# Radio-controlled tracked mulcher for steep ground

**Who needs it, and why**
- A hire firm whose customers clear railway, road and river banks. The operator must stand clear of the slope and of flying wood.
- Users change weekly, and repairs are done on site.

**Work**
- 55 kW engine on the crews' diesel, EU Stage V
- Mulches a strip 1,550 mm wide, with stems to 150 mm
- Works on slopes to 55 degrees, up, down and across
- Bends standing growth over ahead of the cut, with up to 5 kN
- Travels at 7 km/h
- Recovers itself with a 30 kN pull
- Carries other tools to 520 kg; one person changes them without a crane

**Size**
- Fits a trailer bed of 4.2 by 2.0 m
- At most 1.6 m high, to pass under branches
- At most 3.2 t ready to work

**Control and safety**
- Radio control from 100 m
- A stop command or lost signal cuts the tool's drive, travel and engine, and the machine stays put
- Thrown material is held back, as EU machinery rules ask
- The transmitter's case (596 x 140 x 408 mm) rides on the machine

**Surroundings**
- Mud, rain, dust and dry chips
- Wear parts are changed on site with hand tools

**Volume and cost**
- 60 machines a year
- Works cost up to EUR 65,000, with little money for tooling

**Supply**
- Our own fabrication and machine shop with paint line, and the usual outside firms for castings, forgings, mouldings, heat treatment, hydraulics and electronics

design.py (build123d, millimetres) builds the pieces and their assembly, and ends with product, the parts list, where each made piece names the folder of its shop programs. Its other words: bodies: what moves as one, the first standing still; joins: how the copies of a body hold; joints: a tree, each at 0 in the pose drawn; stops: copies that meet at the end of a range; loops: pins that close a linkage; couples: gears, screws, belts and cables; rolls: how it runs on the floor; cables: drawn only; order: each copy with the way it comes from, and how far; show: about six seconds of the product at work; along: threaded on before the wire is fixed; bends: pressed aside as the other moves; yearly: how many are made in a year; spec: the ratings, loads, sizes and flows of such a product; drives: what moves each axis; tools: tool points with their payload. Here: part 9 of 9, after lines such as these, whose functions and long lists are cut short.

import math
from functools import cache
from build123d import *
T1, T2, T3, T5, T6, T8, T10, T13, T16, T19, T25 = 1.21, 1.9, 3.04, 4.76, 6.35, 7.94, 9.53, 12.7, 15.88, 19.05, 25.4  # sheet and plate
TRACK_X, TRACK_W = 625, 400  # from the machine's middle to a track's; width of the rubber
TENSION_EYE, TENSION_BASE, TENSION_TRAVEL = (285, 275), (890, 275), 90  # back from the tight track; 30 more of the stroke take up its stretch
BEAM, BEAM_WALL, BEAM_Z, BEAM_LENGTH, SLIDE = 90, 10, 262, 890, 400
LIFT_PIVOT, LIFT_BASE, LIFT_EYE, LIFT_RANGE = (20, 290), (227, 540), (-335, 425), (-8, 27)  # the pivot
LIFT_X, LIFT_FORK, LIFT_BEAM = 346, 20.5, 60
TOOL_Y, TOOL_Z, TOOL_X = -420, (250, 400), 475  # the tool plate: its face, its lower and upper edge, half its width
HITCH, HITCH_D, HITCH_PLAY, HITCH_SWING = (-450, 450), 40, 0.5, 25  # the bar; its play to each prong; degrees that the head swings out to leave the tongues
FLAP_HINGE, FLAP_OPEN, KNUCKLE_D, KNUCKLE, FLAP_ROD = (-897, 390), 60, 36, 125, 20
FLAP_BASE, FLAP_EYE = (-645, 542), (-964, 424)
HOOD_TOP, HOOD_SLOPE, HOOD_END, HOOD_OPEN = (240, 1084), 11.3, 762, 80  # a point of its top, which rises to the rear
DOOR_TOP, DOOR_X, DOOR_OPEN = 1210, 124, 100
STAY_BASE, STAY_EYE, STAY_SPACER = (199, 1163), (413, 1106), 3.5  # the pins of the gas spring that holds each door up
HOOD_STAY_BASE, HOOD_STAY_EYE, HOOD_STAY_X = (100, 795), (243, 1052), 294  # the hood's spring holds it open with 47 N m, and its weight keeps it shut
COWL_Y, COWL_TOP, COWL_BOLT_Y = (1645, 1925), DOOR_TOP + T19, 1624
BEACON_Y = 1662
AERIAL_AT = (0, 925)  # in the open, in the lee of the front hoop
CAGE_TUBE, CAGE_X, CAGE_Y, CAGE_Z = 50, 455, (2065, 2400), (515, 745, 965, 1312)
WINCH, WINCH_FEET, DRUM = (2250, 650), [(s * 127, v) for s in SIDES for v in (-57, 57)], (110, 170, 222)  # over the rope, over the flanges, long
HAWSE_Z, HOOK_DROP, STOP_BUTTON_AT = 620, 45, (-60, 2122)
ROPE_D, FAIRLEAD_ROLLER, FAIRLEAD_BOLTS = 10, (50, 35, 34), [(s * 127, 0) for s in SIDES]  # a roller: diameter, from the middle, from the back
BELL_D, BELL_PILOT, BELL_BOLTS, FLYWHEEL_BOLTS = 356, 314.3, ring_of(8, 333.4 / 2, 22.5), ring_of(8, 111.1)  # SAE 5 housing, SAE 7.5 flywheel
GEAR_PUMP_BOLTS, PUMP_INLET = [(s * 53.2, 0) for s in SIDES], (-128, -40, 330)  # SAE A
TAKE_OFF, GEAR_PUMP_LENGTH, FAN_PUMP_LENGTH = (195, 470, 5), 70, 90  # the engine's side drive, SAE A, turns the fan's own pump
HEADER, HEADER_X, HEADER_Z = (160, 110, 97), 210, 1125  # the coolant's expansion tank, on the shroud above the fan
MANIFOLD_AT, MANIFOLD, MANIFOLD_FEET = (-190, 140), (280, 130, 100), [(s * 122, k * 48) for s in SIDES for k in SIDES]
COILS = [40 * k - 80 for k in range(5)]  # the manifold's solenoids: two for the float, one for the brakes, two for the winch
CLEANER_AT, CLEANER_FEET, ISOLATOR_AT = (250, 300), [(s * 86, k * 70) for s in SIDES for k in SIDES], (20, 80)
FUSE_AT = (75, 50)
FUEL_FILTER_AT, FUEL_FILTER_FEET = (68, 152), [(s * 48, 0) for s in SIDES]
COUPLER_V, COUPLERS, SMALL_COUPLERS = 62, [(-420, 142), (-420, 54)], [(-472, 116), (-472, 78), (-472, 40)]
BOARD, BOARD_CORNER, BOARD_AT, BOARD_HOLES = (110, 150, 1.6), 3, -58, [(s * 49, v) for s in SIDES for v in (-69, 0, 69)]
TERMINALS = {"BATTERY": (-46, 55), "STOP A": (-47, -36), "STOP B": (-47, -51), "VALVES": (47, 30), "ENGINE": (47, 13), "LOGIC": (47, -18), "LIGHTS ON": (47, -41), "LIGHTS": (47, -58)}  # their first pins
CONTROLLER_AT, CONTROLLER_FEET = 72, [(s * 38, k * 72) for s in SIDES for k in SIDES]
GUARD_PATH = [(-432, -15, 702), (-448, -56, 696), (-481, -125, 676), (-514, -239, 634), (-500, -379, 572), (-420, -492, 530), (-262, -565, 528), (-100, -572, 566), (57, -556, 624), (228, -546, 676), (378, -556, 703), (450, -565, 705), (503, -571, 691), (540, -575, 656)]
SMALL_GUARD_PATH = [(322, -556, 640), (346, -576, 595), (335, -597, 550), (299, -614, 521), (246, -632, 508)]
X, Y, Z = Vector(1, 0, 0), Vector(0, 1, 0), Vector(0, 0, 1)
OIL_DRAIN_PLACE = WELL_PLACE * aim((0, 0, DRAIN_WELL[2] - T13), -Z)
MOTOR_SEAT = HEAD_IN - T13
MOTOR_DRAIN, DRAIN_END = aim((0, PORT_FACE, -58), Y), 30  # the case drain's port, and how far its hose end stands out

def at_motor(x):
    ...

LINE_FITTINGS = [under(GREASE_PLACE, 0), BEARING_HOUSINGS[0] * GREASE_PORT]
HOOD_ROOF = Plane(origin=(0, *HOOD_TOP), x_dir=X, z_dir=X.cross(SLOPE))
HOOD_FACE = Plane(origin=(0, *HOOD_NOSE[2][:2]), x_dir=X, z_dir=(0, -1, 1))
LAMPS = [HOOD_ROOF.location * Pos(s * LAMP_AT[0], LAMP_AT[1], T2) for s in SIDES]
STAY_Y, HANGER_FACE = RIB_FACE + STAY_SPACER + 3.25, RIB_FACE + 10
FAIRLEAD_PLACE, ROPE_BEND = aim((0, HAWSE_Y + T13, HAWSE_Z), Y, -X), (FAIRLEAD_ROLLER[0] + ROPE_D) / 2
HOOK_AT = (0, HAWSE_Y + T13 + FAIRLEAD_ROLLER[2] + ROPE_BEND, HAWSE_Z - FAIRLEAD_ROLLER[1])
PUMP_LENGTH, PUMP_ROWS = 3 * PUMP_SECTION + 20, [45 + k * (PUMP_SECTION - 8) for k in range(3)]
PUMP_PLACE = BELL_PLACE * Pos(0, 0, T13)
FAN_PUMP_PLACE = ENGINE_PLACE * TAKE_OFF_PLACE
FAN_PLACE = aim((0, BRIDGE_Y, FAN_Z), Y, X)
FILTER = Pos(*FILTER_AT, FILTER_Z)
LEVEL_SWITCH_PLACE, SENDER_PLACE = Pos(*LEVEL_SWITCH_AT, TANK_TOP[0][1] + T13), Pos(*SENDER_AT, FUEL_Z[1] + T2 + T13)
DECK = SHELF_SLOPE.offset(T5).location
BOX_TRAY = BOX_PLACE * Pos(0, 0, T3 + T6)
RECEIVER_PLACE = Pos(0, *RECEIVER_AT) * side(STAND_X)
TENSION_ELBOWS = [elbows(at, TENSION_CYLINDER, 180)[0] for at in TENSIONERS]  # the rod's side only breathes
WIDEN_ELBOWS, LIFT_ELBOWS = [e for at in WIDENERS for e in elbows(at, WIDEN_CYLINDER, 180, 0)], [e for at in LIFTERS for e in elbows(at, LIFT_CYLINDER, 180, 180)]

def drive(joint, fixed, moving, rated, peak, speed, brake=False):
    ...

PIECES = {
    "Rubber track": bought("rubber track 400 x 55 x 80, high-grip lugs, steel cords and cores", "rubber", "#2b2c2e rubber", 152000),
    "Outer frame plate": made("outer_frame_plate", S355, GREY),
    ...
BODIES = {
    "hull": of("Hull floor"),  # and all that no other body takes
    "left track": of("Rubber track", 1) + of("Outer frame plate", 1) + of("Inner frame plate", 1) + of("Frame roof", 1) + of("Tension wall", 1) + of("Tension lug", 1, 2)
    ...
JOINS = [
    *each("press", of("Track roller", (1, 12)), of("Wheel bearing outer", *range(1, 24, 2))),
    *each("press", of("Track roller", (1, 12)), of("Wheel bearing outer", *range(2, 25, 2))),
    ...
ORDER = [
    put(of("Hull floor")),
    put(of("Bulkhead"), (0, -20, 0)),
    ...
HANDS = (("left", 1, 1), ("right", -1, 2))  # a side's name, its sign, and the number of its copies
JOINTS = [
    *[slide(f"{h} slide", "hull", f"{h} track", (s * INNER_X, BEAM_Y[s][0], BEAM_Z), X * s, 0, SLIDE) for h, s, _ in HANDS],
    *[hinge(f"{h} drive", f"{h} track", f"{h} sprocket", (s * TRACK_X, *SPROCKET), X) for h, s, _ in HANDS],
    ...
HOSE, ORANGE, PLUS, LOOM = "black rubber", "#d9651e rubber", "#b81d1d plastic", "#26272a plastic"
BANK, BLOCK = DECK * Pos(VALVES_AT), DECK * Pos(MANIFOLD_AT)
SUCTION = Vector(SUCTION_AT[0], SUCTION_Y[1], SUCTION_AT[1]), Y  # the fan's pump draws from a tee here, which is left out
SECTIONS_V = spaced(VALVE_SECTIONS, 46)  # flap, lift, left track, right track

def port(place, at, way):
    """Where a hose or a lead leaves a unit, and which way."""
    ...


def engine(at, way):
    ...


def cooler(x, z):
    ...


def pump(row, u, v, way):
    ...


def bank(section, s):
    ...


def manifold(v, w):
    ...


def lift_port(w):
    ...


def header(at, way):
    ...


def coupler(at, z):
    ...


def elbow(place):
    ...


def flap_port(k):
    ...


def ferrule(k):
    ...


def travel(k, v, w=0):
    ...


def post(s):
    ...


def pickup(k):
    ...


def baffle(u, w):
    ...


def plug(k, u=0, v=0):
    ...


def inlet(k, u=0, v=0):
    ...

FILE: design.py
def terminal(name, from_pin=2.5):
    u, v = TERMINALS[name]
    s = math.copysign(1, u)
    return port(BOX_TRAY * Pos(BOARD_AT, 0, 10 + BOARD[2]), (u + s * 5, v + s * from_pin, 5), X * s)


def controller(v):
    return port(BOX_TRAY * Pos(CONTROLLER_AT, 0), (-20, v, 50), -X)


def hinge_loop(s):
    """A lamp's lead stands in a loop on the oil tank, which pays out as the hood tips forward."""
    return [(Vector(s * 250, y, z), -Y) for y, z in ((190, 790), (110, 915), (30, 790))]


def guarded(points, across_, down, count, until=1):
    """Points within a spiral guard, so far across from its middle and so far down."""
    path, found = Edge.make_spline([Vector(p) for p in points]), []
    for k in range(count + 1):
        way = path.tangent_at(until * k / count)
        twist = Axis((0, 0, 0), way), max(0, 90 - 360 * until * k / count)  # the couplers lie one above the other
        flat = way.cross(Z).normalized().rotate(*twist) if points is GUARD_PATH else (Y - way * way.Y).normalized()
        found.append((path.position_at(until * k / count) + flat * across_ + way.cross(flat) * down, way))
    return found


def run(d, finish, *way):
    """A hose or a lead from port to port, sweeping through points; a name says which body carries those after it."""
    body, stops = "hull", []
    for item in way:
        if isinstance(item, str):
            body = item
        else:
            stops.append((body, *item) if len(item) == 2 else (body, Vector(item), None))
    through = []
    for k, (body, at, heading) in enumerate(stops):
        if heading is None:
            heading = (at - stops[k - 1][1]).normalized() + (stops[k + 1][1] - at).normalized()
        through.append([body, [round(v, 2) for v in at], [round(v, 4) for v in heading.normalized() * (-1 if k == len(stops) - 1 else 1)]])
    return {"d": d, "finish": finish, "through": through}


# Supply: a 12 V 70 Ah battery and the engine's 90 A alternator, switched by the isolator.
#   Starter, 12 V 250 A: 50 mm2 from the isolator, and the earth lead to the flywheel housing. Alternator: 16 mm2 to the starter's stud.
#   Control box, 12 V 30 A: 6 mm2 through the 40 A main fuse to plug 1, where four pins share each pole, and from there to the relay board, which fuses these rails:
#     logic, 3 A: controller and radio receiver (plug 4, with the CAN pair and the receiver's stop contacts);
#     valves, 20 A: only while both stop relays are in; their coils run through the stop button (plug 4) and the receiver's stop contacts.
#       It feeds the controller's outputs: six pump solenoids and the fan's valve, 1.5 A each (plug 3), eight of the valve bank and five of the manifold, 2 A each (plug 2).
#       Without it the pumps centre, the springs put the travel brakes on and the lock valves hold the cylinders;
#     engine, 10 A, behind the same relays: engine control, its sensors and the start signal, and the fuel lift pump (plug 3);
#     lights, 5 A: two 18 W lamps and the 10 W beacon (plug 4).
#   Levels: the oil's float switch and the fuel's sender go to the controller (plug 3), which feeds them; the coolant's switch goes to the engine control.
#     The transmitter shows all three. Low oil centres the pumps and stops the engine, after 5 s so that a surge on a slope doesn't.
# Oil: three closed circuits, one to a pump section: 0 for the rotor at 350 bar, 1 for the left track and 2 for the right at 400; the gear pump's 200 bar for the cylinders and the winch;
#   the lift's load-holding valve sits in the manifold; in float two valves bypass it, and open the heads of its cylinders to the tank and their rod sides
#   to an accumulator, whose knob sets how much of the head's 42 bar it carries, so that the skids follow the ground;
#   the fan has its own pump of 11 cm3, which turns its 8 cm3 motor at 3000 rpm when the engine makes 2600.
# Hidden hoses and leads end on their units without their crimped ends, lugs and clips
CABLES = [
    # Engine: air, charge air and coolant; the expansion tank feeds the water pump, and head and cooler bleed into it
    run(60, HOSE, port(DECK * Pos(CLEANER_AT), (0, 160, 95), Y), (240, 845, 820), engine((195, 225, 300), -Y)),
    run(50, HOSE, engine((195, 425, 300), Y), (275, 1630, 990), cooler(285, 1010)),
    run(50, HOSE, cooler(-285, 1060), (-275, 1515, 1035), (-180, 1220, 1025), engine((-137, 260, 345), Z)),
    run(38, HOSE, engine((105, 590, 325), X), (225, 1515, 815), cooler(285, 740)),
    run(38, HOSE, cooler(-285, 740), (-205, 1580, 735), engine((-55, 664, 210), -X)),
    run(22, HOSE, header((0, -20, 0), -Z), (210, 1605, 905), (150, 1560, 770), engine((55, 664, 210), X)),
    run(8, HOSE, engine((60, 610, 335), Y), (55, 1585, 910), (60, 1655, 1160), header((-HEADER[0] / 2, 0, 80), -X)),
    run(8, HOSE, cooler(305, 1100), (350, 1645, 1145), header((HEADER[0] / 2, 0, 80), X)),
    # Rotor: from the pump to the couplers, and on through the guard to the motor
    run(31, HOSE, pump(0, -82, 30, -X), (-350, 740, 755), coupler(COUPLERS[0], -45)),
    run(31, HOSE, pump(0, -82, -35, -X), (-305, 795, 715), (-330, 635, 845), coupler(COUPLERS[1], -45)),
    run(31, ORANGE, coupler(COUPLERS[1], 232), "lift", *guarded(GUARD_PATH, 20, 0, 24, 0.945), ferrule(0)),
    run(31, HOSE, coupler(COUPLERS[0], 232), "lift", *guarded(GUARD_PATH, -20, 0, 24, 0.96), ferrule(1)),
    run(20, HOSE, coupler(SMALL_COUPLERS[0], 150), (-450, 95, 725), "lift", *guarded(GUARD_PATH, 0, -24, 24, 0.985), (650, -585, 578), port(at_motor(MOTOR_SEAT) * MOTOR_DRAIN, (0, 0, DRAIN_END), Z)),
    # Flap
    run(13, HOSE, coupler(SMALL_COUPLERS[1], 150), (-420, 100, 595), (-355, 140, 580), (-315, 175, 700), "lift", *guarded(GUARD_PATH, 6.5, 12, 12, 0.785), *guarded(SMALL_GUARD_PATH, -9.3, 0, 6),
        (185, -685, 540), "flap barrel", (137, -722, 578), flap_port(1)),
    run(13, HOSE, coupler(SMALL_COUPLERS[2], 150), (-405, 95, 645), "lift", *guarded(GUARD_PATH, -6.5, 12, 12, 0.785), *guarded(SMALL_GUARD_PATH, 9.3, 0, 6), (187, -652, 535),
        "flap barrel", (137, -686, 578), flap_port(0)),
    run(13, HOSE, bank(0, 1), (-255, 505, 875), (-415, 440, 760), coupler(SMALL_COUPLERS[1], -30)),
    run(13, HOSE, bank(0, -1), (-280, 410, 875), (-420, 440, 700), coupler(SMALL_COUPLERS[2], -30)),
    # Suction, fan, oil cooler and returns
    run(40, HOSE, SUCTION, (-145, 390, 420), (-130, 485, 470), port(PUMP_PLACE, PUMP_INLET, Z)),
    run(18, HOSE, port(PUMP_PLACE, Vector(PUMP_INLET) + Vector(0, 24, -28), Y), (-135, 505, 580), (-95, 380, 535), port(PUMP_PLACE, (-38, 0, PUMP_LENGTH + 40), -X)),
    run(18, HOSE, port(PUMP_PLACE, (38, 0, PUMP_LENGTH + 40), X), (100, 385, 560), (55, 445, 645), (-125, 560, 630), (-185, 810, 640), port(BANK, (20, 97, 70), Y)),
    run(18, HOSE, port(BANK, (-20, 97, 70), Y), (-230, 765, 830), (-175, 715, 895), port(BLOCK, (15, 50, MANIFOLD[2]), Z)),
    run(18, HOSE, port(BLOCK, (15, -50, MANIFOLD[2]), Z), (-185, 225, 855), port(FILTER, (-78, 0, 40), -X)),
    run(28, HOSE, SUCTION, (-150, 415, 385), (-110, 765, 315), (115, 930, 290), (190, 1005, 340), port(FAN_PUMP_PLACE, (0, 0, FAN_PUMP_LENGTH), Z)),
    run(18, HOSE, port(FAN_PUMP_PLACE, (38, 0, 50), X), (300, 1365, 570), (160, 1505, 655), (5, 1590, 730), (-105, 1610, 835), port(FAN_PLACE, (-41.3, 0, -55), -X)),
    run(18, HOSE, port(FAN_PLACE, (41.3, 0, -55), X), (195, 1640, 705), cooler(200, 660)),
    run(34, HOSE, cooler(-200, 660), (-170, 1380, 735), (-150, 970, 750), (-80, 675, 770), (-15, 385, 825), port(FILTER, (0, 78, 40), Y)),
    run(20, HOSE, coupler(SMALL_COUPLERS[0], -30), (-440, 425, 775), (-380, 445, 800), (-280, 395, 895), (-205, 240, 825), port(FILTER, (-35.3, 35.3, 40), (-1, 1, 0))),
    # Travel: both ports of pump section 1 go to the left motor and both of section 2 to the right one, so each track has a closed circuit of its own
    # These hoses, the brakes' and the drains' run round the sump, and their loops in the far bay pay out the widening; the pump's case drains through the cooler
    run(24, HOSE, pump(1, 40, -70, -Y), (10, 615, 355), (-135, 875, 350), (-295, 1065, 405), (-360, 1270, 510), (-215, 1435, 405), (70, 1455, 240), (355, 1405, 245), "left track", travel(0, 28)),
    run(24, HOSE, pump(1, -40, -70, -Y), (-75, 625, 355), (-225, 835, 405), (-340, 1090, 345), (-360, 1365, 400), (-280, 1460, 380), (-70, 1430, 310), (80, 1485, 285), (345, 1430, 245),
        "left track", travel(0, -4)),
    run(24, HOSE, pump(2, 40, -70, -Y), (45, 490, 355), (85, 715, 375), (110, 895, 345), (255, 1055, 395), (325, 1205, 415), (285, 1400, 365), (70, 1550, 280), (-60, 1570, 290), (-375, 1420, 270),
        "right track", travel(1, 28)),
    run(24, HOSE, pump(2, -40, -70, -Y), (-20, 475, 360), (60, 660, 345), (145, 830, 315), (330, 1040, 370), (370, 1265, 400), (280, 1425, 330), (15, 1430, 270), (-55, 1430, 255), (-335, 1410, 210),
        "right track", travel(1, -4)),
    run(11, HOSE, manifold(22, 26), (0, 520, 695), (-105, 720, 610), (-205, 845, 470), (-235, 915, 390), (-280, 1340, 340), (250, 1510, 220), (430, 1505, 325), "left track", travel(0, -34, 11)),
    run(11, HOSE, manifold(0, 26), (60, 620, 690), (140, 835, 665), (195, 870, 520), (195, 910, 470), (200, 1015, 445), (315, 1200, 465), (310, 1360, 440), (75, 1485, 320), (-370, 1465, 295),
        "right track", travel(1, -34, 11)),
    run(13, HOSE, port(PUMP_PLACE, (0, -80, PUMP_ROWS[1] + 35), -Y), (-145, 870, 380), (-210, 1340, 370), (-85, 1455, 255), (145, 1480, 245), (375, 1480, 260), "left track", travel(0, -34, -11)),
    run(13, HOSE, port(PUMP_PLACE, (0, -80, PUMP_ROWS[2] + 35), -Y), (15, 710, 355), (120, 845, 300), (190, 1205, 425), (225, 1385, 355), (125, 1425, 240), (-105, 1460, 240), (-360, 1470, 250),
        "right track", travel(1, -34, -11)),
    run(28, HOSE, port(PUMP_PLACE, (0, -80, PUMP_ROWS[0] + 35), -Y), (40, 850, 330), (120, 1030, 355), (195, 1385, 440), (235, 1475, 550), cooler(270, 660)),
    # Lift: from its section of the bank through the manifold, which holds the load or lets it float; the two cylinders share its outlets, and the tees are left out
    run(13, HOSE, bank(1, 1), (-235, 495, 885), port(BLOCK, (-62, 54, MANIFOLD[2]), Z)),
    run(13, HOSE, bank(1, -1), (-280, 495, 890), port(BLOCK, (-88, 54, MANIFOLD[2]), Z)),
    run(13, HOSE, lift_port(30), (-90, 635, 670), (-175, 620, 540), (-145, 480, 415), (125, 330, 445), (295, 330, 460), (340, 300, 465), "left lift barrel", elbow(LIFT_ELBOWS[0])),
    run(13, HOSE, lift_port(58), (-75, 640, 675), (-125, 600, 580), (-70, 425, 590), (75, 345, 570), (170, 325, 520), (300, 325, 465), (345, 285, 450), (345, 205, 385), (345, 120, 405),
        "left lift barrel", elbow(LIFT_ELBOWS[1])),
    run(13, HOSE, lift_port(30), (-85, 600, 655), (-190, 625, 625), (-300, 530, 550), (-340, 330, 470), "right lift barrel", elbow(LIFT_ELBOWS[2])),
    run(13, HOSE, lift_port(58), (-70, 600, 745), (-95, 665, 675), (-190, 630, 550), (-275, 480, 485), (-340, 270, 445), (-345, 205, 385), (-345, 120, 405), "right lift barrel", elbow(LIFT_ELBOWS[3])),
    # Widening and tensioning
    run(13, HOSE, bank(2, 1), (-205, 640, 885), (-175, 695, 880), (-155, 805, 585), elbow(WIDEN_ELBOWS[0])),
    run(13, HOSE, bank(2, -1), (-255, 705, 930), (-85, 825, 390), (65, 855, 340), (75, 840, 290), elbow(WIDEN_ELBOWS[1])),
    run(13, HOSE, bank(3, 1), (-180, 760, 920), (-195, 775, 575), (-65, 810, 440), (30, 845, 275), (145, 835, 240), (165, 895, 250), elbow(WIDEN_ELBOWS[2])),
    run(13, HOSE, bank(3, -1), (-250, 805, 915), (-205, 855, 410), elbow(WIDEN_ELBOWS[3])),
    run(11, HOSE, manifold(-22, 26), (0, 565, 730), (-100, 595, 580), (-270, 725, 430), (-230, 840, 335), (-70, 900, 280), (120, 905, 265), (395, 895, 320),
        "left track", (545, 870, 300), "left tension barrel", elbow(TENSION_ELBOWS[0])),
    run(11, HOSE, manifold(-22, 55), (25, 555, 750), (-105, 595, 650), (-105, 585, 545), (-80, 695, 390), (-65, 825, 325), (-145, 895, 270), (-380, 900, 320),
        "right track", (-550, 865, 300), "right tension barrel", elbow(TENSION_ELBOWS[1])),
    # Winch
    run(16, HOSE, manifold(22, 55), (10, 485, 750), (-35, 675, 765), (-145, 1025, 780), (-220, 1300, 750), (-290, 1555, 720), baffle(2, -10), (-335, 2005, 695), port(Pos(0, *WINCH), (-262, -40, 62), -Y)),
    run(16, HOSE, manifold(-4, 84), (15, 475, 770), (-125, 860, 795), (-225, 1225, 775), (-290, 1525, 740), baffle(7, 7), (-300, 2100, 730), port(Pos(0, *WINCH), (-222, -40, 62), -Y)),
    # Fuel, and the sump's drain
    run(12, HOSE, pickup(0), (210, 745, 695), (170, 735, 735), (145, 610, 765), (160, 465, 805), port(DECK * Pos(FUEL_FILTER_AT), (40, 0, 155), X)),
    run(12, HOSE, port(DECK * Pos(FUEL_FILTER_AT), (0, 40, 155), Y), (110, 740, 785), (175, 1010, 730), engine((125, 180, 200), X)),
    run(12, HOSE, engine((125, 180, 240), X), (195, 975, 745), pickup(1)),
    run(16, HOSE, engine((60, 600, -160), Y), port(OIL_DRAIN_PLACE, (0, 0, -50), -Z)),
    # Battery, starter and alternator
    run(13, PLUS, post(-1), (-245, 910, 950), (-215, 815, 805), (-160, 725, 680), (-85, 470, 595), port(DECK * Pos(ISOLATOR_AT), (-10, 0, -20), -X)),
    run(13, PLUS, port(DECK * Pos(ISOLATOR_AT), (0, 10, -20), Y), (-140, 500, 595), (-340, 995, 570), engine((-215, 270, 70), -X)),
    run(13, LOOM, post(1), (-235, 1130, 955), (-105, 975, 790), (-235, 975, 585), engine((-BELL_D / 2, 50, 0), -X)),
    run(8, PLUS, engine((-165, 300, 70), Y), (-170, 1215, 675), (-145, 1000, 710), (115, 975, 725), engine((185, 410, 150), -Y)),
    run(6, PLUS, port(DECK * Pos(ISOLATOR_AT), (0, 10, -20), Y), (25, 515, 660), (45, 525, 695), (25, 425, 715), port(DECK * Pos(FUSE_AT), (20, 0, 26), Z)),
    run(6, PLUS, port(DECK * Pos(FUSE_AT), (-20, 0, 26), Z), (-85, 440, 840), (-245, 525, 930), plug(0, 5)),
    run(6, LOOM, post(1), (-265, 1120, 940), (-275, 860, 945), (-255, 615, 955), plug(0, -5)),
    # Solenoids, engine control, fuel pump and the fan's valve
    run(8, LOOM, plug(1, 6), (-255, 575, 860), (-175, 705, 865), *[port(BANK, (85, v, 100), -Y) for v in SECTIONS_V[:0:-1]], port(BANK, (85, SECTIONS_V[0], 100), Y)),
    run(8, LOOM, plug(1, -6), (-335, 705, 885), *[port(BANK, (-85, v, 100), -Y) for v in SECTIONS_V[:0:-1]], port(BANK, (-85, SECTIONS_V[0], 100), Y)),
    run(8, LOOM, plug(1, 0, 6), (-240, 595, 925), (-250, 565, 875), (-360, 405, 770), (-335, 370, 680), (-310, 315, 685), *[port(BLOCK, (u, -114, 55), X) for u in COILS[:-1]],
        port(BLOCK, (COILS[-1], -114, 55), -X)),
    run(7, LOOM, plug(2, 6), (-155, 815, 705), *[port(PUMP_PLACE, (-88.5, 90, z + 35), Z) for z in PUMP_ROWS[:-1]], port(PUMP_PLACE, (-88.5, 90, PUMP_ROWS[-1] + 35), -Z)),
    run(7, LOOM, plug(2, -6), (-245, 685, 890), (-140, 765, 820), (5, 835, 680), (95, 855, 640), (105, 830, 620), *[port(PUMP_PLACE, (88.5, 90, z + 35), Z) for z in PUMP_ROWS[:-1]],
        port(PUMP_PLACE, (88.5, 90, PUMP_ROWS[-1] + 35), -Z)),
    run(12, LOOM, plug(2, 0, 5), (-270, 765, 970), engine((-50, 120, 320), -Y)),
    run(5, LOOM, plug(2, 0, -7), (-235, 580, 895), port(DECK * Pos(FUEL_FILTER_AT), (0, 0, 170), Z)),
    run(5, LOOM, plug(2, -6, 5), (-225, 735, 930), (-185, 1070, 920), (-55, 1520, 915), port(FAN_PLACE, (0, 0, -85), -Z)),
    # Levels of oil, fuel and coolant
    run(5, LOOM, plug(2, 6, 5), (-245, 615, 955), (-195, 510, 965), (-55, 400, 940), (-60, 150, 885), port(LEVEL_SWITCH_PLACE, (0, 0, 20), Z)),
    run(5, LOOM, plug(2, 6, -6), (-240, 680, 920), (-140, 740, 845), (-30, 705, 795), (95, 610, 685), port(SENDER_PLACE, (-13, 0, 14), -X)),
    run(5, LOOM, header((45, -20, 0), -Z), (145, 1605, 890), engine((85, 610, 295), Y)),
    # Receiver and its aerial, stop button, beacon, and the lamps by way of the hood's hinge
    run(8, LOOM, plug(3, 6), (-265, 770, 940), (0, 820, 920), port(RECEIVER_PLACE, (60, 0, 24), X)),
    run(5, LOOM, port(RECEIVER_PLACE, (0, 65, 38), Y), (160, 660, 945), (155, 740, 1005), (25, 895, 1155), (Vector(*AERIAL_AT, DOOR_TOP + T2 - 14), -Z)),
    run(6, LOOM, plug(3, -6), (-260, 775, 885), (-215, 900, 860), (-235, 1240, 815), (-325, 1655, 745), baffle(-10, 6), (-350, 2015, 730), (-255, 2060, 905), (-105, 2110, 1175),
        (Vector(*STOP_BUTTON_AT, CAGE_Z[3] + T5 - 45), -Z)),
    run(6, LOOM, plug(3, 0, 6), (-205, 865, 960), (-125, 1085, 1020), (-100, 1460, 1050), (Vector(0, BEACON_Y, COWL_TOP + T3), -Z)),
    run(6, LOOM, plug(3, 0, -6), (-260, 565, 980), (-15, 345, 885), (200, 275, 815), *hinge_loop(1), "hood", (Vector(250, -15, 835), Z), port(HOOD_FACE.location, (250, 60, -8), Y),
        port(HOOD_FACE.location, (250, 240, -8), Y), port(HOOD_ROOF.location, (262, 60, -16), Y), (280, 645, 1105), port(LAMPS[0], (0, 0, -14), -Z)),
    run(6, LOOM, plug(3, 0, -6), (-240, 515, 980), (-250, 270, 900), *hinge_loop(-1), "hood", (Vector(-250, -15, 835), Z), port(HOOD_FACE.location, (-250, 60, -8), Y),
        port(HOOD_FACE.location, (-250, 240, -8), Y), port(HOOD_ROOF.location, (-325, 60, -10), Y), (-310, 565, 1065), port(LAMPS[1], (0, 0, -14), -Z)),
    # In the control box: twin leads from the board to the sockets and the controller, and the controller's looms
    run(4.5, PLUS, inlet(0, -6), (-110, 555, 945), (-135, 640, 930), terminal("BATTERY", 0)),
    run(4.5, LOOM, inlet(0, 6), (-105, 705, 970), (-140, 720, 925), terminal("BATTERY", 9.5)),
    run(4, LOOM, terminal("STOP A"), (-130, 600, 935), (-105, 645, 950), inlet(3, -9, 6)),
    run(4, LOOM, terminal("STOP B"), (-130, 580, 945), (-110, 615, 970), inlet(3, -9, -6)),
    run(4, LOOM, terminal("LIGHTS"), (-5, 630, 965), inlet(3, 2, 6)),
    run(4, LOOM, terminal("ENGINE"), (15, 645, 960), inlet(2, -7)),
    run(4.5, LOOM, terminal("VALVES"), (30, 615, 960), controller(-18)),
    run(4, LOOM, terminal("LOGIC"), (30, 625, 958), controller(20)),
    run(4, LOOM, terminal("LIGHTS ON"), (30, 605, 960), controller(0)),
    run(8, LOOM, controller(-34), (5, 585, 960), inlet(1)),
    run(7, LOOM, controller(30), (-40, 660, 970), inlet(2, 6)),
    run(4, LOOM, controller(40), (-85, 700, 955), inlet(3, 10, -4)),
    # Grease line to the left rotor bearing
    run(4, HOSE, "lift", port(LINE_FITTINGS[0], (0, 0, 12), Z), (816, -622, 422), (805, -656, 405), (805, -749, 316), port(LINE_FITTINGS[1], (0, 0, 12), Z)),
    # Winch rope: from under the drum, over the fairlead's lower roller
    run(ROPE_D, "steel", port(Pos(0, *WINCH), (0, 0, -(DRUM[0] + ROPE_D) / 2), Y), (Vector(HOOK_AT) + (Z - Y) * ROPE_BEND, Y), (Vector(HOOK_AT), -Z), "hook",
        (Vector(HOOK_AT) - Z * HOOK_DROP, Z)),
]

product = {
    "name": "Radio-controlled tracked mulcher",
    "yearly": 60,
    "pieces": PIECES,
    "bodies": BODIES,
    "joins": JOINS,
    "joints": JOINTS,
    "stops": [{"joint": "hood", "at": HOOD_OPEN, "between": ["Hinge arm-2", "Tank top-1"]}],
    "loops": [
        *[{"between": [f"{h} tension rod", f"{h} yoke"], "at": [s * TRACK_X, *TENSION_EYE], "axis": [1, 0, 0]} for h, s, _ in HANDS],
        *[{"between": [f"{h} lift rod", "lift"], "at": [s * LIFT_X, *LIFT_EYE], "axis": [1, 0, 0]} for h, s, _ in HANDS],
        {"between": ["flap rod", "flap"], "at": [0, *FLAP_EYE], "axis": [1, 0, 0]},
        {"between": ["hood stay tube", "hood"], "at": [HOOD_STAY_X, *HOOD_STAY_EYE], "axis": [1, 0, 0]},
        *[{"between": [f"{h} stay rod", f"{h} door"], "at": [s * STAY_EYE[0], STAY_Y, STAY_EYE[1]], "axis": [0, 1, 0]} for h, s, _ in HANDS],
    ],
    "couples": [
        *[{"follows": f"{h} idler", "drive": f"{h} drive", "between": [f"Idler disc-{n}", f"Sprocket-{n}"], "belt": f"Rubber track-{n}"} for h, _, n in HANDS],
        {"follows": "rotor motor", "drive": "rotor", "between": ["Motor pulley-1", "Rotor pulley-1"], "belt": "V belt-2"},  # all three belts pull
        {"follows": "hook", "drive": "winch", "ratio": math.radians(DRUM[0] / 2), "drum": "Winch drum-1"},
    ],
    "drives": [  # on a cylinder, the brake is the valve that locks its oil in
        *[drive(f"{h} drive", f"Travel motor-{n}", f"Travel hub-{n}", 2400, 3400, 750, True) for h, _, n in HANDS],
        *[drive(f"{h} slide", f"Widening barrel-{n}", f"Widening rod-{n}", 25000, 39000, 120, True) for h, _, n in HANDS],
        *[drive(f"{h} tensioner", f"Tension barrel-{n}", f"Tension rod-{n}", 12000, 39000, 50, True) for h, _, n in HANDS],
        drive("lift", "Lift barrel-1", "Lift rod-1", 14000, 15700, 15, True),  # the two cylinders pull together
        drive("rotor", "Rotor motor-1", "Rotor motor shaft-1", 165, 198, 15600),
        drive("flap", "Flap barrel-1", "Flap piston rod-1", 450, 570, 60, True),
        drive("engine", "Engine-1", "Flywheel-1", 190, 270, 16500),
        drive("fan", "Fan motor-1", "Fan-1", 18, 25, 18000),
        drive("winch", "Winch-1", "Winch drum-1", 1500, 2000, 100, True),
    ],
    "tools": [{"on": "Tool plate-1", "at": [0, TOOL_Y, (TOOL_Z[0] + HITCH[1]) / 2], "payload_kg": 520}],
    "rolls": {"along": [0, -1, 0], "wheels": [[f"{h} drive", f"Rubber track-{n}"] for h, _, n in HANDS]},
    "bends": [["Hose guard-1", "Coupler-2"]],  # the guard rides on the hoses, whose loop bows as the lift rises
    "cables": CABLES,
    "order": ORDER,
    "show": [
        {"move": {"lift": 14, "left slide": SLIDE, "right slide": SLIDE, "fan": 360}, "seconds": 1.5},
        {"move": {"flap": FLAP_OPEN, "rotor": 540, "fan": 720}, "seconds": 1},
        {"move": {"lift": 2, "rotor": 1080, "roll": 200, "fan": 1080}, "seconds": 1},
        {"move": {"flap": 0, "rotor": 2160, "roll": 900, "fan": 1800}, "seconds": 1.5, "steady": True},
        {"move": {"lift": 10, "left slide": 0, "right slide": 0, "winch": 300, "rotor": 2520, "fan": 2160}, "seconds": 1},
    ],
    "spec": {
        "grams": 2820000,
        "volts": 12,
        "loads": [{"on": "Tool plate-1", "newtons": 5100, "way": [0, 0, -1]}, {"on": "Push tube-1", "newtons": 5000, "way": [0, 1, 0]}, {"joint": "rotor", "newton_metres": 220}],
    },
}
